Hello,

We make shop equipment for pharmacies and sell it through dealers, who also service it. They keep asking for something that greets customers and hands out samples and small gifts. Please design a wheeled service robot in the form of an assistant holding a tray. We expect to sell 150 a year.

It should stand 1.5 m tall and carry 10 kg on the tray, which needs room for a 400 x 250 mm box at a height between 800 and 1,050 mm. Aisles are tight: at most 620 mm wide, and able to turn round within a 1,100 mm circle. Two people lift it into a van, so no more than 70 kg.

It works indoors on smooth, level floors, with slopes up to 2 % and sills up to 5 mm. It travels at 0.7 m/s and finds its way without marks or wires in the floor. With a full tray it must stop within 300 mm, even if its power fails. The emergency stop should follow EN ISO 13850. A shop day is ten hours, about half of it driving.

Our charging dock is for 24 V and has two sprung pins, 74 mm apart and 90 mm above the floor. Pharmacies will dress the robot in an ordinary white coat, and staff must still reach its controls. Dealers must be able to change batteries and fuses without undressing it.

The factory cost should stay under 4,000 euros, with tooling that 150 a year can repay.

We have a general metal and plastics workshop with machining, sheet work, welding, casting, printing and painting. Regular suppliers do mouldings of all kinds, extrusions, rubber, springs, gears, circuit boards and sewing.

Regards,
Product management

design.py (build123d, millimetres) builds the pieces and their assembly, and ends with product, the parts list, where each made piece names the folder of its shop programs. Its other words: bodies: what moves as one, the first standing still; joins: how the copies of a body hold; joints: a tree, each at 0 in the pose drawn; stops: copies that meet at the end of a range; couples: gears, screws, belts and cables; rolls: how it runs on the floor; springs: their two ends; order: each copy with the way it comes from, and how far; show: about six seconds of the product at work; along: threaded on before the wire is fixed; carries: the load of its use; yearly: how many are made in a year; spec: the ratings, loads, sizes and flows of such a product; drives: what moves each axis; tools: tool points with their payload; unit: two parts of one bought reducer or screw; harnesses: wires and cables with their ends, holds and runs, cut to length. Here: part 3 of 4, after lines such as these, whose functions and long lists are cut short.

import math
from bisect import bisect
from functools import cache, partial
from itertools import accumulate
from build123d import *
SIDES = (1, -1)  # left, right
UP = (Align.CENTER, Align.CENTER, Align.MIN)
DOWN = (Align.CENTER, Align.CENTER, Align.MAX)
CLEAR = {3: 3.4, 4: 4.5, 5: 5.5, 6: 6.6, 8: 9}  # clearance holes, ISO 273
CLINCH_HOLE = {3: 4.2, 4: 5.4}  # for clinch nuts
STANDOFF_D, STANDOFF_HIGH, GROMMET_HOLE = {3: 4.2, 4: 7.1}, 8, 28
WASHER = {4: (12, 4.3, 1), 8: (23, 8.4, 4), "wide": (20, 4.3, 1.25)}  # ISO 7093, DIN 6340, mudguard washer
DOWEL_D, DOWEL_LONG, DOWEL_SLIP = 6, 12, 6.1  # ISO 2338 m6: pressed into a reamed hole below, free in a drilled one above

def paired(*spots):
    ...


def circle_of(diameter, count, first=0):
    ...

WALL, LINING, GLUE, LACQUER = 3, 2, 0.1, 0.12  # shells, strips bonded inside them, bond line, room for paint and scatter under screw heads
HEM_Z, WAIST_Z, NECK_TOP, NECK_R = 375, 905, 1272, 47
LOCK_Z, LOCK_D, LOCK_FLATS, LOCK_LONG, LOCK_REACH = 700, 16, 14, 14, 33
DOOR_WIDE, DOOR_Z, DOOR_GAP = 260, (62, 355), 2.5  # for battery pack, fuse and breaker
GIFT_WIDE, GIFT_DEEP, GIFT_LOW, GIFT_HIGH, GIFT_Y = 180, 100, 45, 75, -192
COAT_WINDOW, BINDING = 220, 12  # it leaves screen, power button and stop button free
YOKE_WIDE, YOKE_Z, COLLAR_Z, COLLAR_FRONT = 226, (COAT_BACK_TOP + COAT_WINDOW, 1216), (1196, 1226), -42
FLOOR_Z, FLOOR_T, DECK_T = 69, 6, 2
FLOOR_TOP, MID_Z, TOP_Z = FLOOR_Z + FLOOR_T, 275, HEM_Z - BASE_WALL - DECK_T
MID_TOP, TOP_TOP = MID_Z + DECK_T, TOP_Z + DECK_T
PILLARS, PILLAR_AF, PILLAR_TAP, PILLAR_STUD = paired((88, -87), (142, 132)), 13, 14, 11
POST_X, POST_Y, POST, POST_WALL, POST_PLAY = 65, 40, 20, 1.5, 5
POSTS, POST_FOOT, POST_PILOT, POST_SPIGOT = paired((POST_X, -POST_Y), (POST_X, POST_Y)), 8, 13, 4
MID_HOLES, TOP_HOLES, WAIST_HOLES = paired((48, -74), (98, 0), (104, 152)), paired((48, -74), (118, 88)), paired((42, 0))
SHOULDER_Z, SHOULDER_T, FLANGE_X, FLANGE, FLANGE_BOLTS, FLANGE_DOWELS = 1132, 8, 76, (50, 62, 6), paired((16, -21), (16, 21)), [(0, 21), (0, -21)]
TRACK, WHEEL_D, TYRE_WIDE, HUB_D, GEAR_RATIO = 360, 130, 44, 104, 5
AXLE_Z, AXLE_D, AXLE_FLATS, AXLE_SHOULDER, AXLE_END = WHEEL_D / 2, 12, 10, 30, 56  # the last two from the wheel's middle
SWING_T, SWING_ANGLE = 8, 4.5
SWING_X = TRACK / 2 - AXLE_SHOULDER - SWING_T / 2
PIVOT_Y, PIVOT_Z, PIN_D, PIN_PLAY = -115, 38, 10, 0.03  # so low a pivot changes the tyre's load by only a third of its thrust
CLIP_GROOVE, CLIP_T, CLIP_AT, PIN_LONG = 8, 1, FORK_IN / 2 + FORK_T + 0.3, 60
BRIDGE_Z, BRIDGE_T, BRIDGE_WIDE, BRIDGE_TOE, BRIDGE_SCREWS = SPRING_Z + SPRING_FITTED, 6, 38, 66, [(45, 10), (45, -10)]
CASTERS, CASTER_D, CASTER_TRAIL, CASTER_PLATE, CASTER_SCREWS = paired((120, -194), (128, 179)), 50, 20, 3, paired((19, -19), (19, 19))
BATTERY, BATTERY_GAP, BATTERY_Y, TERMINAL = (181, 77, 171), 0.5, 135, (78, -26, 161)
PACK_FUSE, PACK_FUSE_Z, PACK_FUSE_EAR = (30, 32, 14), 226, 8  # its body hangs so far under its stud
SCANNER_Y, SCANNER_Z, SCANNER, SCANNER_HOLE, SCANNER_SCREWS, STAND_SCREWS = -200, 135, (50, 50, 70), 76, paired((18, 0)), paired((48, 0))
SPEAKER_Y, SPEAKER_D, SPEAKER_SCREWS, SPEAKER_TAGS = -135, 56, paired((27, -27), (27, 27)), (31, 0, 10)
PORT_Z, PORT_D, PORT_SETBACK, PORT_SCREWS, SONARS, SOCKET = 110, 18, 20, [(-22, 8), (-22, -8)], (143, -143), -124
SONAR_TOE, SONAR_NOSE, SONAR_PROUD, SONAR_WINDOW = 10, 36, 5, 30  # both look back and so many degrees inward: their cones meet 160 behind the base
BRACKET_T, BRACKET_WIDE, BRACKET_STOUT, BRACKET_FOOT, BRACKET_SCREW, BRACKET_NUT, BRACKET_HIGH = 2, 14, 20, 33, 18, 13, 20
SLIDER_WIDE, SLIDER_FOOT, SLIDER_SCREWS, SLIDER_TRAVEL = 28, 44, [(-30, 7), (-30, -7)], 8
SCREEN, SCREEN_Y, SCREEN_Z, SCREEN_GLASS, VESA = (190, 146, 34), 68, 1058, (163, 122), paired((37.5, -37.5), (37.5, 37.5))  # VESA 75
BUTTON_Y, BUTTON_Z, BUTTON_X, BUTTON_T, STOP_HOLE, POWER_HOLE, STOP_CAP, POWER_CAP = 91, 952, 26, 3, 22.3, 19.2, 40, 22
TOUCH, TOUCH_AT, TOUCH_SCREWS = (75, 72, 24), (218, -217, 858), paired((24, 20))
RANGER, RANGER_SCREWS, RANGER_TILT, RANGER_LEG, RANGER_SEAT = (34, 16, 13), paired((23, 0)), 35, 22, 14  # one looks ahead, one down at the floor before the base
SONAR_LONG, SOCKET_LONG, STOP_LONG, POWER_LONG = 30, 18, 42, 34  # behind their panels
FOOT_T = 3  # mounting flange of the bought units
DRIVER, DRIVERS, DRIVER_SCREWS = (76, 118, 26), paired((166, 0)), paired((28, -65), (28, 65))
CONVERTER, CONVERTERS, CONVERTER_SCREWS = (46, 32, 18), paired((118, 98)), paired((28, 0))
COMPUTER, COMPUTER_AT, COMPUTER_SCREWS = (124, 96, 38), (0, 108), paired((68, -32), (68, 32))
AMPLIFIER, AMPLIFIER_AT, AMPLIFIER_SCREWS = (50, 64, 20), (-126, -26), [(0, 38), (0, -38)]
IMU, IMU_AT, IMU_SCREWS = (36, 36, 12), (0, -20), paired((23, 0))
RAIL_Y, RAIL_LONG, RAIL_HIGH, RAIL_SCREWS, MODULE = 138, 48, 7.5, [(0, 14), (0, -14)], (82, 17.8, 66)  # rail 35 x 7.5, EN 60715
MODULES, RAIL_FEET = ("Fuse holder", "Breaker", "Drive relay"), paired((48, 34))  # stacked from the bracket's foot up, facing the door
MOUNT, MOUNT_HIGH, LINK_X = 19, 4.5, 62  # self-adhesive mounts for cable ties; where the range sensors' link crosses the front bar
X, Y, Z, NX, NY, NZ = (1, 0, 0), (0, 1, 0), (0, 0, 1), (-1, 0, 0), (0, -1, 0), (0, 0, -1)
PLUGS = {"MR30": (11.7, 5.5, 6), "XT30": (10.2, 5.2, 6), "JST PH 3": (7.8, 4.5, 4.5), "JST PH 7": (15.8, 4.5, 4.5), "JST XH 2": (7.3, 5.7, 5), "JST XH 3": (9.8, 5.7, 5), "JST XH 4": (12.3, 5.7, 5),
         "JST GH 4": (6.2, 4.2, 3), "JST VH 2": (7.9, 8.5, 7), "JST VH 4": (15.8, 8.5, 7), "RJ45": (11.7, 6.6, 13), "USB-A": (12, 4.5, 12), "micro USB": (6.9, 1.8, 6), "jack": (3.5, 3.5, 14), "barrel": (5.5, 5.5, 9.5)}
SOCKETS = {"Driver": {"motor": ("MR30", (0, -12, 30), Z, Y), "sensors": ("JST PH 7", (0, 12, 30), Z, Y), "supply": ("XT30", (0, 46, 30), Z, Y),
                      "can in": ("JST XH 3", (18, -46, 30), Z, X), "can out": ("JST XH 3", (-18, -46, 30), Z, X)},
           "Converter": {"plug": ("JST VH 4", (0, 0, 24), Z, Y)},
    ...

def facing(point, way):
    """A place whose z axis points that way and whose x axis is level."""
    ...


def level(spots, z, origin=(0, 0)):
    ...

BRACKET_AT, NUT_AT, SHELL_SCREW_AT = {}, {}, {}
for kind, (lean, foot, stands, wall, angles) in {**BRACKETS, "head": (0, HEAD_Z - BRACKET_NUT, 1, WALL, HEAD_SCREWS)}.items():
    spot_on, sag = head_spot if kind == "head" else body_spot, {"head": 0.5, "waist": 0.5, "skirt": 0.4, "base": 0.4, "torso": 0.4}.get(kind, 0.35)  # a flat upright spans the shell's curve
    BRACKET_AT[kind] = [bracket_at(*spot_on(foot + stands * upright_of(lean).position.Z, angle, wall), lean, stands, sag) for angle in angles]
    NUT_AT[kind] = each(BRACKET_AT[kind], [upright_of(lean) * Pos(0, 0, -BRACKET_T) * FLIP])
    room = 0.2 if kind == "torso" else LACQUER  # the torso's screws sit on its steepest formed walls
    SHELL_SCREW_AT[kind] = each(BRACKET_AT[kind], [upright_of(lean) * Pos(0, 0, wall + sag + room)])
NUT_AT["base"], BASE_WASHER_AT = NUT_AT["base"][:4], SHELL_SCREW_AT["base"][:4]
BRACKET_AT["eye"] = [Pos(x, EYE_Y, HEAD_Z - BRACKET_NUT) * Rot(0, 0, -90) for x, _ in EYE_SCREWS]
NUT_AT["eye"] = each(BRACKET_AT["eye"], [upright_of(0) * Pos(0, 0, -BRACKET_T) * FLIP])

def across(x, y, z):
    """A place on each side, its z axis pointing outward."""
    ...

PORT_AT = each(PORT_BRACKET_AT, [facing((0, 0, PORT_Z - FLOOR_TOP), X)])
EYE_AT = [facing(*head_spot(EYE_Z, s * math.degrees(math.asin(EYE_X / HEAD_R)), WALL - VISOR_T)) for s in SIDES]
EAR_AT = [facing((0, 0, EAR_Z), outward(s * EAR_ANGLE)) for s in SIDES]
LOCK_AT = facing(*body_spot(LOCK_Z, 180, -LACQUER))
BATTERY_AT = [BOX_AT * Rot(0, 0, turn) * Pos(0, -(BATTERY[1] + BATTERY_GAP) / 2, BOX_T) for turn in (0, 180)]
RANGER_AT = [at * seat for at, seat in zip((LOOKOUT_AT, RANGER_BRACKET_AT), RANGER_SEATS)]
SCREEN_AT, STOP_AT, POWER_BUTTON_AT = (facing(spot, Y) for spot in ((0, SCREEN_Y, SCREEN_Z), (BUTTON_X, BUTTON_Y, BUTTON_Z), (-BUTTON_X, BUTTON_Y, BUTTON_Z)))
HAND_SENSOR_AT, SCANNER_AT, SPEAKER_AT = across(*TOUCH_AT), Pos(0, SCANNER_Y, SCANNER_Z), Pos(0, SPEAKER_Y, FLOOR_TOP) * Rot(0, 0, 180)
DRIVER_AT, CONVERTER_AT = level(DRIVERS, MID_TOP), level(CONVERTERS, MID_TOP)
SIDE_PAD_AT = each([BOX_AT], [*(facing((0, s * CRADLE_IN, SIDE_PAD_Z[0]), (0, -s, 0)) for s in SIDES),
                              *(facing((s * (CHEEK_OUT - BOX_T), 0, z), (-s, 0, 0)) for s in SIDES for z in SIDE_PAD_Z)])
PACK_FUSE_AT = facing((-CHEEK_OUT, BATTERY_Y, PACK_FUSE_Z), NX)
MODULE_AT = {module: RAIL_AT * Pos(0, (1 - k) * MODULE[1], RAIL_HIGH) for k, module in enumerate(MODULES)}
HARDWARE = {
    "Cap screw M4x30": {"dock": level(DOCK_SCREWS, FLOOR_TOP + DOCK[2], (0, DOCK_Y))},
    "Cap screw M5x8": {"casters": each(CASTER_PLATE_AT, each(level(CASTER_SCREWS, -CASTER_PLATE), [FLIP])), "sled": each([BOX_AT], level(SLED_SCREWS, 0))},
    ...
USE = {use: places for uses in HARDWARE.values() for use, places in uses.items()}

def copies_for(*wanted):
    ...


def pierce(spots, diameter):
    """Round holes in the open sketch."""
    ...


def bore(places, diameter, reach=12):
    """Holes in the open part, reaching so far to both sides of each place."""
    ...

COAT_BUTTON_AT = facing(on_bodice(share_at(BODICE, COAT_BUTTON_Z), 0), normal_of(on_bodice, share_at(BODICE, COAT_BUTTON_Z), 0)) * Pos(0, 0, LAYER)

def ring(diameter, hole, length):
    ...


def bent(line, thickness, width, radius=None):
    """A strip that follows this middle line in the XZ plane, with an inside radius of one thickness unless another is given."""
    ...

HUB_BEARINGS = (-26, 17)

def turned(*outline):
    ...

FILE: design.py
def make_motor_rotor():
    return turned((36.6, -15), (43.5, -15), (43.5, 4), (9, 4), (9, 12.5), (6.05, 12.5), (6.05, 0.5), (36.6, 0.5))


def make_motor_hub():
    r = HUB_D / 2
    return turned((12, -27.5), (19, -27.5), (24, -23), (r + 3, -23), (r + 3, -TYRE_WIDE / 2), (r, -TYRE_WIDE / 2), (r, TYRE_WIDE / 2), (r + 3, TYRE_WIDE / 2), (r + 3, 23), (24, 23), (19, 28), (0, 28),
                  (0, 26), (12, 26), (12, 25), (14, 25), (14, 17), (45, 17), (45, -18), (14, -18), (14, HUB_BEARINGS[0]), (12, HUB_BEARINGS[0]))


def make_tyre():
    with BuildPart() as tyre:
        Cylinder(WHEEL_D / 2, TYRE_WIDE)
        fillet(tyre.edges().filter_by(GeomType.CIRCLE), 7)
        Hole(HUB_D / 2)
    return tyre.part


def make_hub_bearing_inner():
    return ring(17.1, AXLE_D, 8)


def make_hub_bearing_outer():
    return ring(28, 17.3, 8)


def make_caster_plate():
    with BuildPart() as plate:
        with BuildSketch():
            RectangleRounded(50, 50, 5)
            pierce(CASTER_SCREWS, CLEAR[5])
        extrude(amount=-CASTER_PLATE)
        add(turned((0, -CASTER_PLATE), (0, -13), (8, -13), (8, -11.1), (4, -11.1), (4, -6.9), (17, -6.9), (17, -CASTER_PLATE)))
    return plate.part


def make_caster_fork():
    axle = (CASTER_TRAIL, CASTER_D / 2 - FLOOR_Z)
    with BuildPart() as fork:
        with BuildSketch(Plane.YZ) as cheek:
            Polygon((-12, -8), (axle[0] - 5, axle[1] - 7), (axle[0] + 8, axle[1] - 7), (13, -8), align=None)
            fillet(cheek.vertices().group_by(Axis.Y)[0], 5)
        extrude(amount=12.5, both=True)
        Box(21, 80, 120, mode=Mode.SUBTRACT)
        add(turned((4.05, -7), (4.05, -11), (18, -11), (18, -7)))
        with Locations(facing((0, *axle), X)):
            Cylinder(3, 29)
    return fork.part


def make_caster_wheel():
    with BuildPart() as wheel:
        Cylinder(CASTER_D / 2, 20)
        fillet(wheel.edges().filter_by(GeomType.CIRCLE), 4)
        Hole(3.05)
    return wheel.part


def sockets_of(unit):
    """The unit's shrouded sockets, on the open part."""
    for plug, mouth, out, row in SOCKETS[unit].values():
        wide, high, deep = PLUGS[plug]
        with Locations(Plane(mouth, row, out).location):
            Box(wide + 2.4, high + 2.4, deep + 1, align=DOWN)
            Box(wide + 0.4, high + 0.4, deep, align=DOWN, mode=Mode.SUBTRACT)


def cased(unit, size, screws, fins=()):
    """A case on a mounting flange, with cooling grooves at these x."""
    with BuildPart() as case:
        with BuildSketch():
            RectangleRounded(*(max(size[k], 2 * max(spot[k] for spot in screws) + 9) for k in (0, 1)), 2)
            pierce(screws, CLEAR[3])
        extrude(amount=FOOT_T)
        with BuildSketch():
            RectangleRounded(*size[:2], 2)
        extrude(amount=size[2])
        for x in fins:
            with Locations((x, 0, size[2])):
                Box(3, size[1], 8, mode=Mode.SUBTRACT)
        sockets_of(unit)
    return case.part


def make_driver():
    return cased("Driver", DRIVER, DRIVER_SCREWS, (-34, -28, 28, 34))


def make_converter():
    return cased("Converter", CONVERTER, CONVERTER_SCREWS, (-18, -12, 12, 18))


def make_computer():
    return cased("Computer", COMPUTER, COMPUTER_SCREWS, range(-54, 55, 6))


def make_amplifier():
    return cased("Amplifier", AMPLIFIER, AMPLIFIER_SCREWS)


def make_inertial_sensor():
    return cased("Inertial sensor", IMU, IMU_SCREWS)


def make_range_sensor():
    with BuildPart() as sensor:
        add(cased("Range sensor", RANGER, RANGER_SCREWS))
        with BuildSketch(Plane.XY.offset(RANGER[2])):
            SlotOverall(16, 8)
        extrude(amount=-0.5, mode=Mode.SUBTRACT)
    return sensor.part


def make_laser_scanner():
    with BuildPart() as scanner:
        with BuildSketch():
            RectangleRounded(*SCANNER[:2], 8)
        extrude(amount=45)
        add(turned((0, 45), (23, 45), (21, SCANNER[2] - 3), (18, SCANNER[2]), (0, SCANNER[2])))
        bore(level(SCANNER_SCREWS, 0), 3, 6)
        sockets_of("Laser scanner")
    return scanner.part


def make_speaker():
    with BuildPart() as speaker:
        with BuildSketch():
            RectangleRounded(66, 66, 6)
            pierce(SPEAKER_SCREWS, CLEAR[4])
        extrude(amount=BRACKET_T)
        add(turned((0, 1), (30, 1), (30, 4), (17, 16), (22, 16), (22, 29), (0, 29)))
        Cone(SPEAKER_D / 2 - 1, 9, 12, align=UP, mode=Mode.SUBTRACT)
        with Locations(SPEAKER_TAGS):
            Box(10, 14, 6, align=(Align.MAX, Align.CENTER, Align.CENTER))
    return speaker.part


def make_battery():
    with BuildPart() as battery:
        Box(*BATTERY, align=UP)
        fillet(battery.edges(), 3)
        for s in SIDES:
            with Locations((s * TERMINAL[0], *TERMINAL[1:])):
                Box(28, 28, 20, align=UP, mode=Mode.SUBTRACT)
                Cylinder(2.5, 2, align=UP)
            with BuildSketch(Plane((s * TERMINAL[0], TERMINAL[1], TERMINAL[2] + 1.2))):  # M5 terminal bolt
                RegularPolygon(4, 6, major_radius=False)
            extrude(amount=3.5)
    return battery.part


def make_pack_fuse():
    wide, high, thick = PACK_FUSE
    with BuildPart() as holder:
        with Locations((0, -PACK_FUSE_EAR - high / 2)):
            Box(wide, high, thick, align=UP)
        fillet(holder.edges(), 2)
        with BuildSketch():
            SlotOverall(2 * PACK_FUSE_EAR + 14, 14, rotation=90)
            pierce([(0, 0)], CLEAR[5])
        extrude(amount=BRACKET_T)
    return holder.part


def make_rail():
    with BuildPart() as rail:
        with BuildSketch(Plane.XZ):
            half = [(13.5, 0), (13.5, RAIL_HIGH - 1), (17.5, RAIL_HIGH - 1), (17.5, RAIL_HIGH), (12.5, RAIL_HIGH), (12.5, 1)]
            Polygon(*half, *((-x, z) for x, z in reversed(half)), align=None)
        extrude(amount=RAIL_LONG / 2, both=True)
        bore(level(RAIL_SCREWS, 0), CLEAR[3], 2)
    return rail.part


CLAMP_Z, COIL_Z = 14, 32  # terminals of the rail modules


def rail_module(front, terminals):
    """One 18 module of DIN 43880, clipped on the rail's top."""
    with BuildPart() as module:
        with BuildSketch(Plane.XZ):
            half = [(17.6, 0), (17.6, -1.1), (16.9, -1.1), (18, -4), (MODULE[0] / 2, -4), (MODULE[0] / 2, 44), (22.5, 44), (22.5, MODULE[2] - 6)]
            Polygon(*half, *((-x, z) for x, z in reversed(half)), align=None)
        extrude(amount=MODULE[1] / 2, both=True)
        with Locations((0, 0, MODULE[2] - 6)):
            Box(*front, align=UP)
        bore(level(paired((32, 0)), 44), 7, 4)
        bore([at for z in terminals for at in across(MODULE[0] / 2, 0, z)], 6, 0.5)
    return module.part


def make_breaker():
    return rail_module((7, 12, 9), [CLAMP_Z])


def make_fuse_holder():
    return rail_module((36, 14, 5), [CLAMP_Z])


def make_drive_relay():
    return rail_module((10, 6, 1), [CLAMP_Z, COIL_Z])


def make_sonar():
    return turned((0, -SONAR_LONG), (7, -SONAR_LONG), (PORT_D / 2, -26), (PORT_D / 2, 0), (11.5, 0), (11.5, 4), (PORT_D / 2, 4), (PORT_D / 2, SONAR_NOSE - 1), (8, SONAR_NOSE), (7, SONAR_NOSE),
                  (7, SONAR_NOSE - 1), (0, SONAR_NOSE - 1))


def make_charging_socket():
    with BuildPart() as socket:
        add(turned((0, -SOCKET_LONG), (7, -SOCKET_LONG), (7, -14), (PORT_D / 2, -14), (PORT_D / 2, 0), (11.5, 0), (11.5, 3), (9, 3), (9, 13), (7.5, 13), (7.5, 2), (0, 2)))
        with Locations(*level(circle_of(7, 3, 90), 2)):
            Cylinder(1.25, 8, align=UP)
    return socket.part


def make_stop_button():
    return turned((0, -STOP_LONG), (10, -STOP_LONG), (10, -14), (11, -14), (11, 0), (15, 0), (15, 9), (9, 9), (9, 17), (STOP_CAP / 2, 17), (STOP_CAP / 2, 25), (15, 29), (0, 31))


def make_power_button():
    return turned((0, -POWER_LONG), (8.5, -POWER_LONG), (8.5, -14), (9.5, -14), (9.5, 0), (POWER_CAP / 2, 0), (POWER_CAP / 2, 11), (9, 13), (7.5, 13), (7.5, 14), (0, 14))


def make_screen():
    with BuildPart() as screen:
        with BuildSketch():
            RectangleRounded(*SCREEN[:2], 8)
        extrude(amount=SCREEN[2])
        chamfer(screen.edges().group_by(Axis.Z)[-1], 2)
        with Locations((0, 0, SCREEN[2])):
            Box(*SCREEN_GLASS, 2, mode=Mode.SUBTRACT)
        bore(level(VESA, 0), 4, 7)
        sockets_of("Screen")
    return screen.part


def make_hand_sensor():
    with BuildPart() as sensor:
        Box(*TOUCH, align=UP)
        fillet(sensor.edges(), 2)
        with Locations((0, 0, TOUCH[2])):
            Box(TOUCH[0] - 8, TOUCH[1] - 8, 1, mode=Mode.SUBTRACT)
            Cylinder(17, 0.5, align=DOWN)
        bore(level(TOUCH_SCREWS, 0), 4, 7)
        sockets_of("Hand sensor")
    return sensor.part


def make_cam_lock():
    with BuildPart() as lock:
        add(turned((0, -LOCK_LONG), (6, -LOCK_LONG), (6, 1 - LOCK_LONG), (LOCK_D / 2, 1 - LOCK_LONG), (LOCK_D / 2, 0), (11, 0), (11, 1.5), (9, 3), (0, 3)))
        with Locations(*paired((LOCK_FLATS / 2 + 2, 0))):
            Box(4, LOCK_D, LOCK_LONG, align=DOWN, mode=Mode.SUBTRACT)
        with Locations((0, 0, -LOCK_LONG)):
            Box(7, 7, BRACKET_T - 0.2, align=DOWN)
        bore([Pos(0, 0, -LOCK_LONG)], 4, 7)
        with Locations((0, 0, 3)):
            Box(2, 8, 8, mode=Mode.SUBTRACT)
    return lock.part


CAM_CRANK = LOCK_LONG - WALL - LINING - 1.5
CAM_LINE = [(-8, -BRACKET_T / 2), (12, -BRACKET_T / 2), (22, CAM_CRANK), (LOCK_REACH, CAM_CRANK)]


def make_lock_cam():
    """Made: a cranked tongue on the lock's square, which turns clear of the hatch and in behind the skirt's keeper."""
    with BuildPart() as cam:
        add(bent(CAM_LINE, BRACKET_T, 16))
        Box(7.2, 7.2, 6, mode=Mode.SUBTRACT)
    return cam.part


def make_gift_box():
    with BuildPart() as box:
        with BuildSketch(Plane.YZ):
            Polygon((-GIFT_DEEP / 2, 0), (GIFT_DEEP / 2, 0), (GIFT_DEEP / 2, GIFT_HIGH), (-GIFT_DEEP / 2, GIFT_LOW), align=None)
        extrude(amount=GIFT_WIDE / 2, both=True)
        fillet(box.edges(), 3)
    return box.part


# ---------------------------------------------------------------- standard parts
def screw(size, length, *head):
    with BuildPart() as piece:
        add(turned((0, -length), (0.39 * size, -length), (size / 2, 0.12 * size - length), (size / 2, 0), *head, (0, head[-1][1])))
        with BuildSketch(Plane.XY.offset(head[-1][1])):
            RegularPolygon(0.55 * head[-1][0], 6, major_radius=False)
        extrude(amount=-0.55 * head[-1][1], mode=Mode.SUBTRACT)
    return piece.part


def make_cap_screw(size=5, length=8):
    r = {4: 3.5, 5: 4.25, 6: 5, 8: 6.5}[size]
    return screw(size, length, (r, 0), (r, 0.9 * size), (0.9 * r, size))


def make_button_screw(size=4, length=6):
    return screw(size, length, (0.95 * size, 0), (0.95 * size, 0.08 * size), (0.86 * size, 0.22 * size), (0.66 * size, 0.42 * size), (0.45 * size, 0.55 * size))


def make_pan_screw(length=6):
    return screw(3, length, (2.8, 0), (2.8, 1.1), (1.6, 2.4))


def make_nut(size=5, flats=8, height=4.7):
    with BuildPart() as nut:
        with BuildSketch():
            RegularPolygon(flats / 2, 6, major_radius=False)
            pierce([(0, 0)], size)
        extrude(amount=height)
    return nut.part


def make_droop_screw():
    with BuildPart() as bolt:
        with BuildSketch():
            RegularPolygon(5, 6, major_radius=False)
        extrude(amount=4)
        Cylinder(3, 100, align=DOWN)
    return bolt.part


def make_stud(size=4, length=40):
    return turned((0, 0), (size / 2, 0), (size / 2, length - 0.5), (size / 2 - 0.5, length), (0, length))


def make_clinch_nut(size=4):
    shank, (r, high) = CLINCH_HOLE[size] / 2, {3: (3.15, 1.5), 4: (3.95, 2)}[size]
    return turned((size / 2, -0.9), (shank, -0.9), (shank, 0), (r, 0), (r, high), (size / 2, high))


def make_standoff(size=3):
    return ring(STANDOFF_D[size], size, STANDOFF_HIGH)


def make_washer(size=4):
    return ring(*WASHER[size])


def make_dowel():
    with BuildPart() as dowel:
        Cylinder(DOWEL_D / 2, DOWEL_LONG, align=UP)
        chamfer(dowel.edges().filter_by(GeomType.CIRCLE), 0.6)
    return dowel.part


def make_seam_screw():
    with BuildPart() as piece:
        add(turned((0, -9.5), (0.3, -9.5), (1.45, -7.2), (1.45, 0), (2.75, 0), (2.75, 1.4), (1.8, 2.4), (0, 2.4)))
        with Locations(*(Pos(0, 0, 2.4) * Rot(0, 0, turn) for turn in (0, 90))):
            Box(3, 0.6, 1.3, align=DOWN, mode=Mode.SUBTRACT)
    return piece.part

def make_grommet():
    r = GROMMET_HOLE / 2
    return turned((r - 2, -1), (r - 1, -2), (r + 2, -2), (r + 2, 0), (r, 0), (r, DECK_T), (r + 2, DECK_T), (r + 2, DECK_T + 2), (r - 1, DECK_T + 2), (r - 2, DECK_T + 1))


def make_tie_mount():
    with BuildPart() as mount:
        with BuildSketch():
            RectangleRounded(MOUNT, MOUNT, 1.5)
        extrude(amount=1.5)
        Box(9, 6, MOUNT_HIGH, align=UP)
        with Locations((0, 0, 1.5)):
            Box(5, MOUNT, 1.8, align=UP, mode=Mode.SUBTRACT)
    return mount.part


def make_axle_washer():
    return ring(24, 13, 2.5)


def make_clip():
    with BuildPart() as clip:
        with BuildSketch():
            Circle(CLIP_GROOVE)
            pierce([(0, 0)], CLIP_GROOVE)
            Polygon((-3.3, 0), (-3.3, -2.3), (-5, -9), (5, -9), (3.3, -2.3), (3.3, 0), align=None, mode=Mode.SUBTRACT)
        extrude(amount=CLIP_T)
    return clip.part


# ---------------------------------------------------------------- pieces, joins, joints and order
STEEL, SHEET, GREY, WHITE, BLACK, ZINC = "mild steel S235", "steel DC01", "dark grey paint", "white paint", "black plastic", "zinc steel"
MADE = {
    (STEEL, GREY): "Floor plate, Post, Post foot, Post brace, Waist plate, Waist flange, Spine, Gusset, Button bracket, Shoulder bar, Neck flange, Screen bracket, Column foot, Neck column, "
                   "Head plate, Core flange, Left arm core, Right arm core, Tray post, Swing arm, Pivot boss, Spring seat",
    (STEEL, ZINC): "Pivot fork, Spring bridge, Battery sled, Battery cradle, Battery cheek, Battery lid, Rail bracket, Base bracket, Sill bracket, Skirt bracket, Lock cam",
    (STEEL, "black paint"): "Tray bar, Sensor hanger, Range bracket, Lookout bracket",
    (SHEET, ZINC): "Middle deck, Upper deck, Port bracket, Waist bracket, Square bracket",
    ("free-cutting steel 11SMnPb30", ZINC): "Lower pillar, Upper pillar",
    ("stainless steel 303", "stainless steel"): "Pivot pin",
    ("stainless steel 304", "stainless steel"): "Tray band",
    ("spring steel", "blackened steel"): "Spring",
    ("aluminium 5052-H32", "aluminium"): "Scanner stand",
    ("brass C260", "nickel"): "Dock contact",
    ("acetal (POM)", BLACK): "Pivot bush, Dock block",
    ("rubber NR", "black rubber"): "Bump stop, Waist sleeve",
    ("foam", "dark grey foam"): "Lid pad, Side pad, Upper arm pad, Forearm pad",
    ("HDPE", "white plastic"): "Base shell, Battery door",
    ("ABS", "#1c66bd paint"): "Skirt front",
    ("ABS", WHITE): "Skirt back, Hatch, Torso front, Torso back, Left arm outer, Left arm inner, Right arm outer, Right arm inner, Head front, Head back",
    ("ABS", "white plastic"): "Hatch tab, Skirt strip, Flank rib, Shoulder rib, Head rib, Arm rib, Hand rib",
    ("ABS", BLACK): "Tray, Visor mask",
    ("PA12", WHITE): "Ear pod",
    ("acrylic", "#0d0d14 plastic"): "Visor",
    ("acrylic", "white plastic"): "Eye lens",
    ("FR4", "green plastic"): "Power board, Brake board, Control board, Eye board",
}


def thread(size, pitch, start, end, male=True, spots=((0, 0),)):
    return [{"male": male, "d": size, "pitch": pitch, "from": [x, y, start], "to": [x, y, end]} for x, y in spots]


PLANNED = {"Lower pillar": {"threads": thread(6, 1, 0, PILLAR_TAP, False) + thread(6, 1, MID_Z - FLOOR_TOP, MID_Z - FLOOR_TOP - PILLAR_TAP, False)},
           "Upper pillar": {"threads": thread(6, 1, -2, -PILLAR_STUD) + thread(6, 1, TOP_Z - MID_TOP, TOP_Z - MID_TOP - PILLAR_TAP, False)},
           "Spring bridge": {"threads": thread(6, 1, BRIDGE_Z - FLOOR_TOP + BRIDGE_T, BRIDGE_Z - FLOOR_TOP, False)}}


def unit(name, grams, finish=BLACK, **more):
    return {"bought": name, "grams": grams, "finish": finish, **more}


HUB_MOTOR = "hub servo motor 24 V 250 W with 5:1 planetary gearbox, Hall sensors, 1024-line encoder and 130 solid tyre"
CASTER = "swivel plate castor 50, ball race, polyurethane tread, 40 kg"
COAT = {"Left bodice": 35, "Right bodice": 35, "Left lapel": 4, "Right lapel": 4, "Left coat tail": 40, "Right coat tail": 40, "Coat back": 60, "Coat yoke": 6, "Coat collar": 5, "Coat pocket": 2,
        "Pocket welt": 1, "Coat placket": 2, "Left undersleeve": 2, "Right undersleeve": 2, "Left collar end": 1, "Right collar end": 1}  # grams of its panels
LAB_COAT = f"lab coat, polyester and cotton, short sleeves, altered by its supplier: a window {COAT_WINDOW} square cut from the middle of the back, {COLLAR_Z[0] - YOKE_Z[0]} under the collar"
BINDINGS = {"Top binding": "Coat yoke", "Bottom binding": "Coat back", "Left binding": "Left bodice", "Right binding": "Right bodice"}  # and the cut edge that each is sewn to
BOUGHT = {
    **{piece: unit(LAB_COAT, grams, "#e9e9f0 fabric", material="fabric") for piece, grams in COAT.items()},
    "Coat button": unit(LAB_COAT, 1, "white plastic"),
    **{piece: unit("white cotton bias binding, folded, cut from the roll", 1, "#e9e9f0 fabric", material="fabric") for piece in BINDINGS},
    "Scarf": unit("ready-made neck scarf", 8, "#23397a fabric", material="fabric"),
    "Neckerchief": unit("ready-made neckerchief", 8, "#a8929c fabric", material="fabric"),
    "Motor stator": unit(HUB_MOTOR, 950, "steel", threads=thread(AXLE_D, 1.25, -AXLE_SHOULDER - SWING_T, -AXLE_END)),
    "Motor rotor": unit(HUB_MOTOR, 400, "blackened steel"),
    "Motor hub": unit(HUB_MOTOR, 850, "aluminium"),
    "Tyre": unit(HUB_MOTOR, 250, "black rubber"),
    "Hub bearing inner": unit(HUB_MOTOR, 7, "steel"),
    "Hub bearing outer": unit(HUB_MOTOR, 15, "steel"),
    "Caster plate": unit(CASTER, 80, ZINC),
    "Caster fork": unit(CASTER, 65, ZINC),
    "Caster wheel": unit(CASTER, 45, "grey plastic"),
    "Battery": unit("sealed lead-acid traction battery 12 V 26 Ah at the ten-hour rate (6-DZF-22), 181 x 77 x 171, M5 terminals", 7000),
    "Pack fuse": unit("in-line blade fuse holder with cap, fixing ear, AWG14 leads and 25 A fuse", 20),
    "Driver": unit("brushless servo driver 24 V, 10 A, 20 A peak, CAN", 300, "dark grey paint"),
    "Converter 12 V": unit("potted DC converter 24 V to 12 V 5 A", 70, "aluminium"),
    "Converter 5 V": unit("potted DC converter 24 V to 5 V 3 A", 60, "aluminium"),
    "Computer": unit("fanless navigation computer 12 V 15 W, four cores 2.0 GHz, 4 GB, 32 GB, dual-band wireless", 560, "aluminium"),
    "Amplifier": unit("class D audio amplifier 12 V 3 W", 60, "aluminium"),
    "Inertial sensor": unit("six-axis inertial sensor 5 V, serial", 25, "red plastic"),
    "Laser scanner": unit("laser scanner 16 m, 5 V 2.5 W over USB, 50 x 50 x 70", 160, threads=thread(3, 0.5, 0, 6, False, SCANNER_SCREWS)),
    "Range sensor": unit("time-of-flight range sensor, 8 x 8 zones, 60 x 60 degrees, 3.5 m, 5 V 0.4 W, CAN", 10),
    "Speaker": unit("loudspeaker 66, 4 ohm 5 W", 130),
    "Rail": unit("mounting rail 35 x 7.5 EN 60715, 48 long", 17, ZINC),
    "Breaker": unit("DC circuit breaker 16 A, one pole, for rail", 110, "light grey plastic"),
    "Fuse holder": unit("fuse holder 10 x 38 with 20 A fuse, for rail", 60, "light grey plastic"),
    "Drive relay": unit("relay 40 A at 30 V DC, coil 24 V 2 W, for rail", 130, "light grey plastic"),
    "Sonar": unit("ultrasonic sensor M18, 60 degree cone, 5 V, with lead", 30, threads=thread(PORT_D, 1, 0, -26)),
    "Charging socket": unit("three-pole charging socket M18 with inhibit pin, 10 A", 20, "nickel", threads=thread(PORT_D, 1, 0, -14)),
    "Port nut": unit("panel nut M18 x 1", 7, "nickel", threads=thread(PORT_D, 1, 0, 4, False)),
    "Screen": unit("8 inch touch panel computer 800 x 600 with microphone, 12 V 8 W, VESA 75", 700, threads=thread(4, 0.7, 0, 7, False, VESA)),
    "Stop button": unit("emergency stop switch 22, latching, two positively opening normally closed contacts, 24 V 3 A", 45, "red plastic", threads=thread(22, 1, 0, -14)),
    "Stop button nut": unit("panel nut M22 x 1", 3, threads=thread(22, 1, 0, 5, False)),
    "Power button": unit("momentary push switch 19 with lit ring, 24 V 3 A", 30, "stainless steel", threads=thread(19, 1, 0, -14)),
    "Power button nut": unit("panel nut M19 x 1", 3, "nickel", threads=thread(19, 1, 0, 3, False)),
    "Hand sensor": unit("lit touch sensor 5 V in a case, open collector", 90, "light grey plastic", inside=BLACK, threads=thread(4, 0.7, 0, 7, False, TOUCH_SCREWS)),
    "Cam lock": unit("key lock barrel M16 with 7 square", 25, "chrome", threads=thread(LOCK_D, 1, 0, 1 - LOCK_LONG) + thread(4, 0.7, -LOCK_LONG - 1.8, 7 - LOCK_LONG, False)),
    "Lock nut": unit("panel nut M16 x 1", 3, "nickel", threads=thread(LOCK_D, 1, 0, 3, False)),
    "Washer M4": unit("large washer ISO 7093, 4.3 x 12 x 1", 0.8, ZINC),
    "Wide washer": unit("mudguard washer 4.3 x 20 x 1.25", 3, ZINC),
    "Washer M8": unit("hardened clamping washer DIN 6340, 8.4 x 23 x 4", 11, ZINC),
    "Grommet": unit("rubber grommet for a 28 hole in 2 sheet", 2, "black rubber", material="rubber"),
    "Tie mount": unit("self-adhesive cable tie mount 19 x 19", 1),
    "Gift box": unit("box of small gifts", 300, "#26262b plastic", prop=True),
    **{piece: {"bought": name} for piece, name in {"Droop screw": "ISO4017 M6x100", "Droop nut": "ISO7040 M6", "Axle washer": "ISO7089 M12", "Axle nut": "ISO10511 M12x1.25", "Clip": "DIN6799 8",
                                                   "Fuse stud": "STUD M5x12", "Fuse nut": "ISO7040 M5", "Contact stud": "STUD M4x40", "Contact nut": "ISO4032 M4",
                                                   "Clinch nut M3": "CLINCH M3", "Clinch nut M4": "CLINCH M4", "Standoff M3": "STANDOFF M3x8", "Standoff M4": "STANDOFF M4x8",
                                                   "Dowel": "ISO2338 6x12", "Seam screw": "TAPPING 2.9x9.5"}.items()},
    **{piece: {"bought": f"{standard} {piece.split()[-1]}", "finish": "blackened steel" if "tray" in HARDWARE[piece] else ZINC}
       for kind, standard in (("Cap", "ISO4762"), ("Button", "ISO7380"), ("Pan", "ISO7045")) for piece in HARDWARE if piece.startswith(kind)},
}


def some(piece, *numbers):
    return [f"{piece}-{k}" for k in numbers]


def all_of(piece, count):
    return some(piece, *range(1, count + 1))


def joined(how, first, *others):
    return [[first, other, how] for other in others]


HANDS = ((1, 1, "left", "Left"), (2, -1, "right", "Right"))
BRACKET_COPIES = {kind: copies_for(f"{kind} brackets") or all_of(f"{kind.capitalize()} bracket", len(places)) for kind, places in BRACKET_AT.items()}
JOINS = [
    # TIG fillet welds
    *(join for k in range(1, 5) for join in joined("weld", f"Post-{k}", f"Post foot-{k}", f"Post brace-{2 - k % 2}", "Waist plate-1")),
    *joined("weld", "Spine-1", "Waist flange-1", "Neck flange-1", "Screen bracket-1", "Shoulder bar-1", *all_of("Gusset", 2)),
    *joined("weld", "Waist flange-1", "Button bracket-1", *all_of("Gusset", 2)),
    *joined("weld", "Battery sled-1", "Battery cradle-1", *all_of("Battery cheek", 2)),
    *joined("weld", "Tray bar-1", *all_of("Sensor hanger", 2), "Range bracket-1"),
    *joined("weld", "Tray bar-2", "Lookout bracket-1"),
    *joined("weld", "Neck column-1", "Column foot-1", "Head plate-1"),
    *(join for host, use in (("Waist plate-1", "waist"), ("Shoulder bar-1", "shoulder"), ("Neck flange-1", "neck")) for join in joined("press", host, *copies_for(f"{use} dowels"))),
    *([nut, bracket, "press"] for kind, brackets in BRACKET_COPIES.items() for nut, bracket in zip(copies_for(f"{kind} nuts"), brackets)),
    *joined("press", "Upper deck-1", *copies_for("deck nuts", "top unit nuts", "control standoffs", "skirt standoffs")),
    *joined("press", "Middle deck-1", *copies_for("middle deck nuts", "middle unit nuts", "power standoffs", "brake standoffs")),
    *joined("press", "Rail bracket-1", *copies_for("rail nuts")),
    *joined("press", "Battery cheek-2", "Fuse stud-1"),
    *([f"Battery cheek-{k}", nut, "press"] for k, nut in enumerate(copies_for("box nuts"), 1)),
    # The modules' own spring latches
    *([module + "-1", "Rail-1", "snap"] for module in MODULES),
    # Methacrylate adhesive on plastics, contact adhesive on foam and rubber, elastic acrylic tape under all of the tray's band; battery pads and tie mounts are self-adhesive
    *joined("glue", "Battery lid-1", "Lid pad-1"),
    *(join for k, host in enumerate(("Battery cradle-1", "Battery cheek-1", "Battery cheek-2"), 1) for join in joined("glue", host, *some("Side pad", 2 * k - 1, 2 * k))),
    *joined("glue", "Tray-1", *all_of("Tray band", 2)),
    *joined("glue", "Torso front-1", *all_of("Flank rib", 2), *all_of("Shoulder rib", 2)),
    *joined("glue", "Head back-1", "Head rib-1"),
    *(join for host in HARDWARE["Tie mount"] for join in joined("glue", host, *copies_for(host))),
    *joined("glue", "Skirt back-1", *copies_for("ledges", "keeper")),
    *joined("glue", "Waist plate-1", *all_of("Waist sleeve", 2)),
    *joined("glue", "Hatch-1", *copies_for("tongues")),
    *joined("glue", "Visor mask-1", "Head front-1", "Visor-1", *all_of("Eye lens", 2)),
    *(join for scarf in ("Scarf-1", "Neckerchief-1") for join in joined("rests", scarf, "Torso front-1", "Torso back-1")),  # they are knotted round the neck
    *([f"{binding}-1", f"{edge}-1", "sew"] for binding, edge in BINDINGS.items()),
    *joined("rests", "Gift box-1", "Tray-1"),
]
BODIES, JOINTS, STOPS = {"chassis": []}, [], []
for k, s, hand, Hand in HANDS:
    JOINS += [*joined("weld", f"{Hand} arm core-1", f"Core flange-{k}", *some("Tray post", k, k + 2)),
              *joined("weld", f"Swing arm-{k}", f"Pivot boss-{k}", f"Spring seat-{k}"), *joined("press", f"Pivot boss-{k}", *some("Pivot bush", 2 * k - 1, 2 * k)),
              *joined("press", f"Dock contact-{k}", *some("Contact stud", k, k + 2)), *joined("glue", f"Bump stop-{k}", f"Spring bridge-{k}"), *joined("snap", f"Ear pod-{k}", "Head back-1"),
              *joined("glue", f"{Hand} arm outer-1", f"{Hand} arm inner-1"),
              *(join for rib in ("Arm rib", "Hand rib") for join in joined("glue", f"{rib}-{k}", f"{Hand} arm inner-1", f"{Hand} arm outer-1")),
              *(join for pad in ("Upper arm pad", "Forearm pad") for join in joined("glue", f"{pad}-{k}", f"{Hand} arm core-1", f"{Hand} arm inner-1", f"{Hand} arm outer-1")),
              # The coat hangs on the shoulders and lies against chest and back
              *joined("rests", f"{Hand} bodice-1", f"{Hand} arm outer-1")]
    BODIES |= {f"{hand} swing arm": [*(f"{piece}-{k}" for piece in ("Swing arm", "Pivot boss", "Spring seat", "Motor stator", "Axle washer", "Axle nut")),
                                     *some("Pivot bush", 2 * k - 1, 2 * k), *some("Hub bearing inner", 2 * k - 1, 2 * k)],
               f"{hand} wheel": [f"Motor hub-{k}", f"Tyre-{k}", *some("Hub bearing outer", 2 * k - 1, 2 * k)], f"{hand} rotor": [f"Motor rotor-{k}"]}
    JOINTS += [{"name": f"{hand} suspension", "type": "hinge", "on": "chassis", "moves": f"{hand} swing arm", "at": [s * SWING_X, PIVOT_Y, PIVOT_Z], "axis": X, "range": [-SWING_ANGLE, SWING_ANGLE]},
               *({"name": f"{hand} {part}", "type": "hinge", "on": f"{hand} swing arm", "moves": f"{hand} {part}", "at": [s * TRACK / 2, 0, AXLE_Z], "axis": X} for part in ("wheel", "rotor"))]
    STOPS += [{"joint": f"{hand} suspension", "at": at, "between": [f"Spring seat-{k}", f"{stop}-{k}"]} for at, stop in ((SWING_ANGLE, "Bump stop"), (-SWING_ANGLE, "Droop nut"))]
for k, (x, y) in enumerate(CASTERS, 1):
    BODIES |= {f"caster fork {k}": [f"Caster fork-{k}"], f"caster wheel {k}": [f"Caster wheel-{k}"]}
    JOINTS += [{"name": f"caster swivel {k}", "type": "hinge", "on": "chassis", "moves": f"caster fork {k}", "at": [x, y, FLOOR_Z - 9], "axis": Z},
               {"name": f"caster wheel {k}", "type": "hinge", "on": f"caster fork {k}", "moves": f"caster wheel {k}", "at": [x, y + CASTER_TRAIL, CASTER_D / 2], "axis": X}]


def put(what, way=None, travel=30):
    step = {"put": [what] if isinstance(what, str) else list(what)}
    return step | {"from": list(way), "travel": travel} if way else step


def axis_of(place, sense=1):
    return tuple(Plane(place).z_dir * sense)


def fit(*uses, travel=20):
    """Screws, nuts and the like, each along its own axis."""
    ways = {}
    for use in uses:
        for copy, place in zip(copies_for(use), USE[use]):
            ways.setdefault((use, tuple(round(v, 5) + 0 for v in axis_of(place))), []).append(copy)
    return [put(names, way, travel) for (_, way), names in ways.items()]


def group(name, steps, way, travel):
    return [{"group": name, "steps": steps}, put("@" + name, way, travel)]


def brackets(kind, way=Z):
    """Each bracket takes its clinch nut, and is screwed down by its foot."""
    steps = [step for bracket, nut, at in zip(BRACKET_COPIES[kind], copies_for(f"{kind} nuts"), NUT_AT[kind])
             for step in group(bracket.lower(), [put(bracket), put(nut, axis_of(at), 8)], way, 25)]
    return steps + fit(f"{kind} feet")


def base_brackets():
    """Each comes up through the base's mouth and slides out to the wall. Those behind the nose have no nut."""
    steps, nuts = [], dict(zip(BRACKET_COPIES["base"], zip(copies_for("base nuts"), NUT_AT["base"])))
    for bracket, at in zip(BRACKET_COPIES["base"], BRACKET_AT["base"]):
        if bracket in nuts:
            steps.append({"group": bracket.lower(), "steps": [put(bracket), put(nuts[bracket][0], axis_of(nuts[bracket][1]), 8)]})
        steps.append(put("@" + bracket.lower() if bracket in nuts else bracket) | {"path": [list(Plane(at).x_dir * -SLIDER_TRAVEL / 2), [0, 0, -FLOOR_Z]]})
    return steps + fit("base feet")


def sonar(k):
    """It goes in through its window in the base shell; its nut goes in by the doorway."""
    at = PORT_AT[k - 1]
    return [put(f"Sonar-{k}", axis_of(at), 70), put(f"Port nut-{k}") | {"path": [list(Plane(at).z_dir * -(SONAR_LONG + 5)), [-at.position.X, 0, 0], [0, DOOR_WIDE, 0]]}]


def suspension(k, s, hand):
    out, inward = (s, 0, 0), (-s, 0, 0)
    motor = [*(f"{piece}-{k}" for piece in ("Motor stator", "Motor rotor", "Motor hub", "Tyre")), *some("Hub bearing inner", 2 * k - 1, 2 * k), *some("Hub bearing outer", 2 * k - 1, 2 * k)]
    return [*group(f"{hand} drive", [put(f"Swing arm-{k}"), put(f"Pivot boss-{k}", out), put(f"Spring seat-{k}", Z), put(f"Pivot bush-{2 * k - 1}", out), put(f"Pivot bush-{2 * k}", inward),
                                     put(motor, out, 40), put(f"Axle washer-{k}", inward), put(f"Axle nut-{k}", inward)], NZ, 130),
            put(f"Pivot pin-{k}", out, 60), put(some("Clip", 2 * k - 1, 2 * k), NZ), put(f"Spring-{k}", Z),
            *group(f"{hand} bridge", [put(f"Spring bridge-{k}"), put(f"Bump stop-{k}", NZ)], Z, 60), put(f"Droop screw-{k}", Z, 95), put(f"Droop nut-{k}", NZ)]


def arm(k, s, hand, Hand):
    out, inward = (s, 0, 0), (-s, 0, 0)
    steps = [put(f"{Hand} arm core-1"), put(f"Core flange-{k}", NZ), put(some("Tray post", k, k + 2), Z), put(f"Upper arm pad-{k}", Y), put(f"Forearm pad-{k}", Z),
             put(f"{Hand} arm inner-1", inward, 130), put([f"Arm rib-{k}", f"Hand rib-{k}"], out, 60), put(f"{Hand} arm outer-1", out, 60)]
    return [{"group": f"{hand} arm", "steps": steps}, put(f"@{hand} arm") | {"path": [[0, 0, 8], [s * 100, 0, 0]]}, *fit(f"shoulder {k}")]


# Service: pack, all fuses, breaker and relay lie behind the battery door; the dock block is swung aside on its leads to let the pack out. Motors and casters come out below.
# Computer and control board lie behind the hatch. With tray, tray bars, skirt, sonars and the brackets of skirt, sill and base off, the base shell lifts clear of drivers, converters, power board and springs.
ORDER = [
    put("Floor plate-1"),
    *(put([f"Caster plate-{k}", f"Caster fork-{k}", f"Caster wheel-{k}"], NZ) for k in range(1, 5)),
    *(put(copies_for("casters")[k::2]) | {"path": [[0, 0, -10], [s * 12, 0, 0], [0, 0, -60]]} for k, s in enumerate(SIDES)),  # the forks swing aside for the key
    put(all_of("Pivot fork", 2), NZ), *fit("forks"),
    *(step for k, s, hand, _ in HANDS for step in suspension(k, s, hand)), *fit("bridges"),
    put(all_of("Port bracket", 3), Z), *fit("ports"),
    put("Charging socket-1", axis_of(PORT_AT[2]), 70), put("Port nut-3", axis_of(PORT_AT[2], -1)),
    put("Speaker-1", Z), *group("scanner", [put("Scanner stand-1"), put("Laser scanner-1", Z), *fit("scanner")], Z, 30), *fit("speaker", "stand"),
    put(all_of("Lower pillar", 4), Z), *fit("pillar feet"),
    *group("middle deck", [put("Middle deck-1"), put(copies_for("power standoffs", "brake standoffs"), NZ), *fit("middle deck nuts", "middle unit nuts", "middle grommets", "Middle deck-1"), *brackets("door"),
                           put(["Driver-1", "Driver-2", "Converter 12 V-1", "Converter 5 V-1"], Z), *fit("middle units"),
                           *group("rail", [put("Rail bracket-1"), *fit("rail nuts"), put("Rail-1", Y), *fit("rail")], Z, 30), *fit("rail feet"),
                           put(["Power board-1", "Brake board-1"], Z, 70), *fit("power board", "brake board")], Z, 30),
    *(put(module + "-1", Y) for module in MODULES), put(all_of("Upper pillar", 4), Z),
    *group("upper deck", [put("Upper deck-1"), put(copies_for("control standoffs", "skirt standoffs"), NZ), *fit("deck nuts", "top unit nuts", "top grommets", "Upper deck-1"),
                          put(["Computer-1", "Amplifier-1", "Inertial sensor-1"], Z), *fit("top units"), put("Control board-1", Z), *fit("control board")], Z, 30), *fit("pillar heads"),
    *group("post frame", [put("Waist plate-1"), put(all_of("Post", 4), NZ), put(all_of("Post brace", 2), NZ, 310), put(all_of("Post foot", 4), NZ), *fit("waist dowels"), put(all_of("Waist sleeve", 2), Z),
                          *brackets("waist", NZ)], Z, 360), *fit("braces", "post washers", "posts", travel=25),
    put("Base shell-1", Z, 900), *base_brackets(), *fit("base washers", "base shell"),
    *sonar(1), *sonar(2), *brackets("sill"), *brackets("skirt"),  # the sill's brackets go in by the doorway
    *group("pack", [put("Battery sled-1"), put("Battery cradle-1", Z), put(all_of("Battery cheek", 2), Z), *fit("box nuts", "Battery cheek-1"),
                    *(put(f"Side pad-{k}", axis_of(at)) for k, at in enumerate(SIDE_PAD_AT, 1)),
                    put("Fuse stud-1", X), put("Pack fuse-1", NX), put("Fuse nut-1", NX), put("Battery-1", Z, 180), put("Battery-2", Z, 180),
                    *group("lid", [put("Battery lid-1"), put("Lid pad-1", NZ)], Z, 40), *fit("lid")], Y, 240), *fit("sled"),
    *group("dock", [put("Dock block-1"), *(step for k in (1, 2) for step in group(f"contact {k}", [put(f"Dock contact-{k}"), put(some("Contact stud", k, k + 2), Y, 45)], Y, 45)),
                    put(all_of("Contact nut", 4), NY, 15), put(some("Contact nut", 5, 6), NY, 10)], Y, 50), *fit("dock", travel=35),
    put("Battery door-1", Y, 40), *fit("door"),
    *group("upper frame", [put("Waist flange-1"), put("Spine-1", Z), put("Shoulder bar-1", Z, 160), put("Neck flange-1", Z),
                           put([*all_of("Gusset", 2), "Button bracket-1"], Z), put("Screen bracket-1", Y), *fit("shoulder dowels", "neck dowels", "Spine-1"), *brackets("torso")], Z, 30),
    *fit("waist flange"), put(["Stop button-1", "Power button-1"], Y, 50), put(["Stop button nut-1", "Power button nut-1"], NY, 45),
    put("Screen-1", Y), *fit("screen"),
    *group("skirt front", [put("Skirt front-1"), put(all_of("Skirt strip", 2), Y), *fit("front seam")], NY, 260), *fit("front hem", "skirt front"),
    *group("skirt back", [put("Skirt back-1"), put(copies_for("ledges", "keeper"), NY), put("Hatch-1", Y), put(copies_for("tongues"), NY), put("Cam lock-1", axis_of(LOCK_AT)),
                          put("Lock nut-1", axis_of(LOCK_AT, -1)), put("Lock cam-1", axis_of(LOCK_AT, -1)), *fit("cam washer", "cam")], Y, 260), *fit("back hem", "skirt back", "back seam"),
    *(step for hand in HANDS for step in arm(*hand)),
    *group("head bracket", [put("Column foot-1"), put("Neck column-1", Z), put("Head plate-1", Z), *brackets("head"), *brackets("eye"), put("Eye board-1", NY), *fit("eye board")], Z, 30), *fit("column"),
    *group("chest", [put("Torso front-1"), put([*all_of("Flank rib", 2), *all_of("Shoulder rib", 2)], Y)], NY, 420), put("Torso back-1", Y, 140), *fit("torso front", "torso back"),
    *group("face", [put("Head front-1"), put("Visor mask-1", Y, 130), put("Visor-1", NY), *(put(f"Eye lens-{k}", axis_of(at, -1), 15) for k, at in enumerate(EYE_AT, 1))], NY, 130),
    *group("head back", [put("Head back-1"), put("Head rib-1", NY)], Y, 130), *fit("head front", "head back"), *(put(f"Ear pod-{k}", axis_of(at)) for k, at in enumerate(EAR_AT, 1)),
    *({"put": [scarf], "in_place": "tied"} for scarf in ("Scarf-1", "Neckerchief-1")),
    {"group": "coat", "steps": [put(f"{piece}-1" for piece in COAT), *(put(f"{binding}-1", Y) for binding in BINDINGS)]},  # its window is bound on the sewing machine
    {"put": ["@coat"], "in_place": "opened"}, put("Coat button-1", axis_of(COAT_BUTTON_AT)),  # drawn over the arms, then buttoned
    *group("rear bar", [put("Tray bar-1"), put([*all_of("Sensor hanger", 2), "Range bracket-1"], NZ), put("Hand sensor-1", X), put("Hand sensor-2", NX), *fit("hand sensors"),
                        put("Range sensor-2", axis_of(RANGER_AT[1])), *fit("range sensor 2")], Z, 20),
    *group("front bar", [put("Tray bar-2"), put("Lookout bracket-1", NZ), put("Range sensor-1", NY), *fit("range sensor 1", "Tray bar-2")], Z, 20),
    *group("tray", [put("Tray-1"), put("Tray band-1", NY, 170), put("Tray band-2", Y, 170)], NY, 330), *fit("tray"), put("Gift box-1", Z),
]

# ---------------------------------------------------------------- wiring
# The boards' connectors: place on the board, turn, nets from pin 1 on
LINK = ["+12V", "+12V", "GND", "+5V", "HOLD", "PWR_ON", "GND", "STOP_A", "GND", "STOP_B", "COIL", "DRIVE_SENSE", "DOCK_SENSE", "INHIBIT"]
# The trunk's pins and where each leads; neither stop channel's return lies beside the other, a feed or a supply
TRUNK_PINS = [("STOP_A", "stop.2"), ("GND", "screen.2"), ("SCREEN12", "screen.1"), ("+5V", "eyes.1"), ("FEED_B", "stop.3"), ("EYES", "eyes.2"), ("GND", "left.2", "right.2"),
              ("GND", "power.3"), ("BUTTON", "power.1"), ("FEED_A", "stop.1"), ("PWR_ON", "power.2"), ("+5V", "left.1", "right.1"), ("HAND", "left.3", "right.3"), ("STOP_B", "stop.4")]
TRUNK = [net for net, *_ in TRUNK_PINS]
RANGE_BUS, PHASES = ["+5V", "GND", "CANH", "CANL"], "UVW"
CONNECTORS = {"Power board": {"J1": (38, 27.5, 90, ["GND", "+24V"]), "J2": (0, 27.5, 90, ["DRIVE24", "+24V"]), "J3": (58, 12, 90, ["GND", "DRIVE_L"]), "J4": (-58, 12, 90, ["GND", "DRIVE_R"]),
                              "J5": (58, -12, 90, ["PWR_ON", "GND", "+12V", "GND"]), "J6": (-58, -12, 90, ["PWR_ON", "GND", "RAW5", "GND"]), "J7": (-49, 32, 0, ["SOCKET", "GND", "INHIBIT", "GND", "DOCK"]),
                              "J8": (-36, 3, 0, ["RELAY_A", "COIL"]), "J9": (25, -30, 0, LINK), "J10": (-36, -33, 0, ["RELAY_B", "COIL"])},
              "Brake board": {**{f"J{k}": (s * 41, 12, 90, [f"{phase}{k}" for phase in PHASES]) for k, s, *_ in HANDS},
                              **{f"J{k + 2}": (s * 40, -12, 0, [f"DRIVER_U{k}", f"V{k}", f"DRIVER_W{k}"]) for k, s, *_ in HANDS}, "J5": (0, 41, 0, ["RELAY_B", "COIL"])},
              "Control board": {"J1": (-4, 49, 0, LINK), "J2": (-28, 36, 90, ["HOST12", "GND"]), "J3": (-14, -51, 0, ["CANH", "CANL", "GND"]), "J4": (-28, -2, 90, TRUNK),
                                "J5": (24, 38, 0, ["+5V", "TRIG1", "ECHO1", "GND"]), "J6": (-30, 20, 90, ["+5V", "TRIG2", "ECHO2", "GND"]), "J7": (-29, -24, 90, ["+5V", "IMU_RX", "IMU_TX", "GND"]),
                                "J8": (-29, -39, 90, ["AUDIO12", "GND"]), "J9": (24, 22, 0, ["VBUS", "USB_DM", "USB_DP", "GND", "GND"]), "J11": (14, -52, 0, RANGE_BUS)},
              "Eye board": {"J1": (0, -8, 0, ["+5V", "EYES"])}}
UNIT_AT = {"Driver-1": DRIVER_AT[0], "Driver-2": DRIVER_AT[1], "Converter 12 V-1": CONVERTER_AT[0], "Converter 5 V-1": CONVERTER_AT[1], "Computer-1": Pos(*COMPUTER_AT, TOP_TOP),
           "Amplifier-1": Pos(*AMPLIFIER_AT, TOP_TOP), "Inertial sensor-1": Pos(*IMU_AT, TOP_TOP), "Laser scanner-1": SCANNER_AT, "Screen-1": SCREEN_AT,
           "Hand sensor-1": HAND_SENSOR_AT[0], "Hand sensor-2": HAND_SENSOR_AT[1], "Range sensor-1": RANGER_AT[0], "Range sensor-2": RANGER_AT[1]}
COLOURS = {"black": "GND SPEAKER-", "red": "BAT+ FUSED MIDDLE +24V DRIVE24 DRIVE_L DRIVE_R SOCKET DOCK SPEAKER+", "yellow": "+12V HOST12 SCREEN12 AUDIO12 U1 U2 DRIVER_U1 DRIVER_U2 CANH HALL_U", "orange": "+5V RAW5",
           "green": "V1 V2 CANL HALL_V ECHO1 ECHO2 IMU_TX HAND", "blue": "W1 W2 DRIVER_W1 DRIVER_W2 HALL_W COIL EYES", "violet": "PWR_ON ENCODER_A", "white": "FEED_A STOP_A RELAY_A ENCODER_B TRIG1 TRIG2 IMU_RX",
           "brown": "HOLD BUTTON", "grey": "DRIVE_SENSE DOCK_SENSE INHIBIT", "pink": "FEED_B STOP_B RELAY_B"}
COLOUR = {net: colour for colour, nets in COLOURS.items() for net in nets.split()}
FEEDBACK = ["+5V", "GND", "HALL_U", "HALL_V", "HALL_W", "ENCODER_A", "ENCODER_B"]
PACK_PLUG, WAIST_PLUG, SHOULDER_PLUGS, POST_TIES = (115, 170, 165), (WAIST_HOLES[0][0], -4, WAIST_Z + 45), {s: (s * 62, -44, SHOULDER_Z) for s in SIDES}, (480, 595, 710, 825)
# Each harness's free lengths between its ends and holds, in turn
LENGTHS = {"Front battery link": [83], "Rear battery link": [83], "Pack lead": [88, 129, 106], "Fuse link": [69], "Supply lead": [75, 150, 205, 140], "Relay lead": [135, 135],
           "Coil lead": [145, 190], "Charge lead": [205, 130, 54, 250, 205], "Left driver supply": [120, 85], "Left converter lead": [90], "Left motor lead": [170, 120, 100, 115],
           "Left phase lead": [175], "Left sonar lead": [120, 305], "Right driver supply": [120, 85], "Right converter lead": [95], "Right motor lead": [170, 120, 100, 115],
           "Right phase lead": [175], "Right sonar lead": [120, 355, 77, 93], "Brake lead": [80], "Board link": [240], "CAN lead": [275], "CAN link": [85, 105, 105, 85],
           "Computer supply": [120], "Control cable": [210], "Scanner cable": [160, 305], "Inertial sensor lead": [125], "Amplifier supply": [120, 150], "Audio cable": [200],
           "Speaker lead": [125, 350], "Trunk": [105, 120, 120, 120, 130], "Network cable": [125, 120, 120, 120, 260], "Torso harness": [115, 90, 145, 82, 70, 105, 105, 155, 130, 145],
           "Left hand lead": [145, 120, 140, 195], "Right hand lead": [145, 120, 140, 195], "Range trunk": [135, 195, 120, 120, 185, 158],
           "Range lead": [132, 120, 135, 270], "Range link": [200, 105]}
HARNESSES = []


def header(board, ref, **more):
    return {"board": f"{board} board-1", "ref": ref, **more}


def nets_of(board, ref):
    return CONNECTORS[f"{board} board"][ref][3]


def terminal(copy, by, place, at, out, row=None, **more):
    frame = Plane(place)
    ways = {word: [round(v, 4) for v in frame.from_local_coords(way) - frame.origin] for word, way in (("out", out), ("row", row)) if way}
    return {"on": copy, "by": by, "at": [round(v, 2) for v in frame.from_local_coords(at)], **ways, **more}


def socket(copy, name="plug", **more):
    plug, *mouth = next(sockets for kind, sockets in SOCKETS.items() if copy.startswith(kind))[name]
    return terminal(copy, plug, UNIT_AT[copy], *mouth, **more)


def pole(k, sign):
    return terminal(f"Battery-{k}", "ring M5", BATTERY_AT[k - 1], (sign * TERMINAL[0], *TERMINAL[1:]), (sign, 0, 0), Z)


def clamp(module, s, z=CLAMP_Z):
    return terminal(f"{module}-1", "ferrule", MODULE_AT[module], (s * MODULE[0] / 2, 0, z), (s, 0, 0))


def inline(by, at, out, row, mate):
    return {"by": by, "at": at, "out": out, "row": row, "mates": mate}


def tie(copy, middle, side, reach, along=Z):
    """A cable tie that holds the bundle on that side of a bar, so far from its middle."""
    return {"tie": copy, "at": list(Vector(middle) + Vector(side) * reach), "along": along}


def on_post(k, z, side, bundle):
    return tie(f"Post-{k}", (*POSTS[k - 1], z), side, (POST + bundle) / 2)


def on_mount(host, k, bundle):
    frame = Plane(USE[host][k - 1])
    return tie(copies_for(host)[k - 1], frame.origin, frame.z_dir, MOUNT_HIGH + bundle / 2, list(frame.x_dir))


def on_pillar(k, z, side, bundle):
    return tie(f"{'Lower' if z < MID_Z else 'Upper'} pillar-{k}", (*PILLARS[k - 1], z), side, (PILLAR_AF + bundle) / 2)


def wire(net, start, end, size, amps):
    return [net, start, end, f"{size} {COLOUR[net]}", amps]


def pin_to_pin(nets, size, amps, start="a", end="b"):
    return [wire(net, f"{start}.{pin}", f"{end}.{pin}", size, amps) for pin, net in enumerate(nets, 1)]


def cores(nets, amps, first=1, size=""):
    return [[net, str(pin), str(pin), COLOUR[net] + size, amps] for pin, net in enumerate(nets, first)]


def harness(name, after, ends, holds, runs, wires=(), cables=(), cover=None):
    """Runs name ends and holds in turn, with the points where the fitter leads them."""
    lengths, laid = iter(LENGTHS.get(name, ())), []
    for run in runs:
        via = [item for stop in run[:-1] for item in ([stop, next(lengths, 0)] if isinstance(stop, str) else [list(stop)])] + [run[-1]]
        laid.append({"via": via, "cover": cover} if cover else via)
    HARNESSES.append({"name": name, "after": after, "ends": ends, "holds": holds, "runs": laid, "wires": list(wires), "cables": list(cables)})


def lead(name, after, start, way, end, wires=(), cover=None, **cable):
    """A harness without branches; its way lists points and ties."""
    holds = {f"tie {k}": stop for k, stop in enumerate(way, 1) if isinstance(stop, dict)}
    run = ["a", *(f"tie {k}" if isinstance(stop, dict) else stop for k, stop in enumerate(way, 1)), "b"]
    harness(name, after, {"a": start, "b": end}, holds, [run], wires, [{"from": "a", "to": "b", **cable}] if cable else [], cover)


def through(holes, k, z, dx=0, dy=0):
    return holes[k - 1][0] + dx, holes[k - 1][1] + dy, z


# Rails
#   +24V     two 12 V 26 Ah batteries with a 25 A fuse between them; pack plug, 20 A fuse, 16 A breaker; charged with 3 A from dock or socket through a 5 A blade fuse
#   DRIVE24  +24V through the drive relay, precharged before it closes; a 10 A blade fuse for each driver, which takes 5 A at most from it
#   PWR_ON   +24V through a 3 A blade fuse and K1. The power button starts it, the control board holds it, and lets go once the computers have shut down: on a second press, or at 22 V
#   +12V     converter on PWR_ON, 5 A, with a resettable fuse for each load: computer with scanner 1.5 A, screen 0.7 A, amplifier 0.3 A while it speaks
#   +5V      converter on PWR_ON, through a 1.1 A resettable fuse: control board, sonars, range sensors, inertial sensor, hand sensors, eyes, 0.58 A in all
#   With every unit at its rating it takes 38 W standing (converters 32, relays 4, drivers 2) and 58 W under way.
#   Four fifths of the pack are 500 Wh: 10.4 hours of work with half of them under way, 13 standing, 8.6 without a halt
# Stop
#   The stop button has two contacts. Channel A feeds the drive relay; channel B feeds the brake board's relays, which take the motors off their drivers and short them
#   through resistors. Either stops the robot alone. The control board feeds and reads each by itself, and breaks the feeds in turn for 1 ms ten times a second:
#   a short to a supply or between the channels, or contacts that disagree, keep the drives off.
#   When the button is pressed the drivers brake at 2 m/s2 (0.36 s, 130 mm), while capacitors hold the relays; these drop after 0.4 to 1.2 s, whatever the program does.
#   It drives again only once both channels have opened and closed, and the screen has been touched.
#   The charger's plug bridges the socket's third pin to minus, live or not; that, the control board or the loss of power drops all relays at once.
#   It can then be pushed: there is no holding brake, so it is rated for level floors (2 % of slope, sills of 5), and ramps and stairs are walled off in its map
# Loads and inputs
#   hub motors: Driver-1 and -2, by phase leads, brake board and motor leads, which also bring Hall sensors and encoders to the drivers
#   CAN, terminated in Driver-2 and Range sensor-1: drivers on control board J3; range sensors on J11, by range trunk, range lead and range link
#   scanner: computer, by USB; screen: computer, by the network cable; speaker: amplifier
#   sonars: control board J5 and J6; inertial sensor: J7; stop button, power button, hand sensors, eyes, screen supply: J4, by trunk and torso harness
#   dock: the scanner finds it; the robot turns and backs on over the floor it has just seen, watching by both sonars, until DOCK_SENSE rises. It never backs faster than 0.1 m/s
HEAVY, MEDIUM = "AWG14 silicone", "AWG16 silicone"
LOW, HIGH, LATE = "Drive relay-1", "@upper deck", "@post frame"
for k, s, end in ((1, 1, "Front"), (2, -1, "Rear")):
    fuse = terminal("Pack fuse-1", "lead", PACK_FUSE_AT, (s * PACK_FUSE[0] / 2, -2 * PACK_FUSE_EAR, PACK_FUSE[2] / 2), (s, 0, 0))
    lead(f"{end} battery link", "@lid", fuse, [(-111, BATTERY_Y - 50 * s, 224)], pole(k, -s), pin_to_pin(["MIDDLE"], HEAVY, 12))
harness("Pack lead", "@lid", {"plus": pole(1, 1), "minus": pole(2, -1), "plug": inline("XT60", PACK_PLUG, Y, Z, "Supply lead.plug")}, {"tie": on_mount("Battery cheek-1", 1, 4)},
        [["plus", (109, 85, 234), "tie", (107, 200, 200), "plug"], ["minus", (116, 203, 215), "plug"]], [wire("BAT+", "plus.1", "plug.2", HEAVY, 12), wire("GND", "minus.1", "plug.1", HEAVY, 12)])
lead("Fuse link", LOW, clamp("Fuse holder", -1), [(-68, 160, 297)], clamp("Breaker", -1), pin_to_pin(["FUSED"], HEAVY, 12))
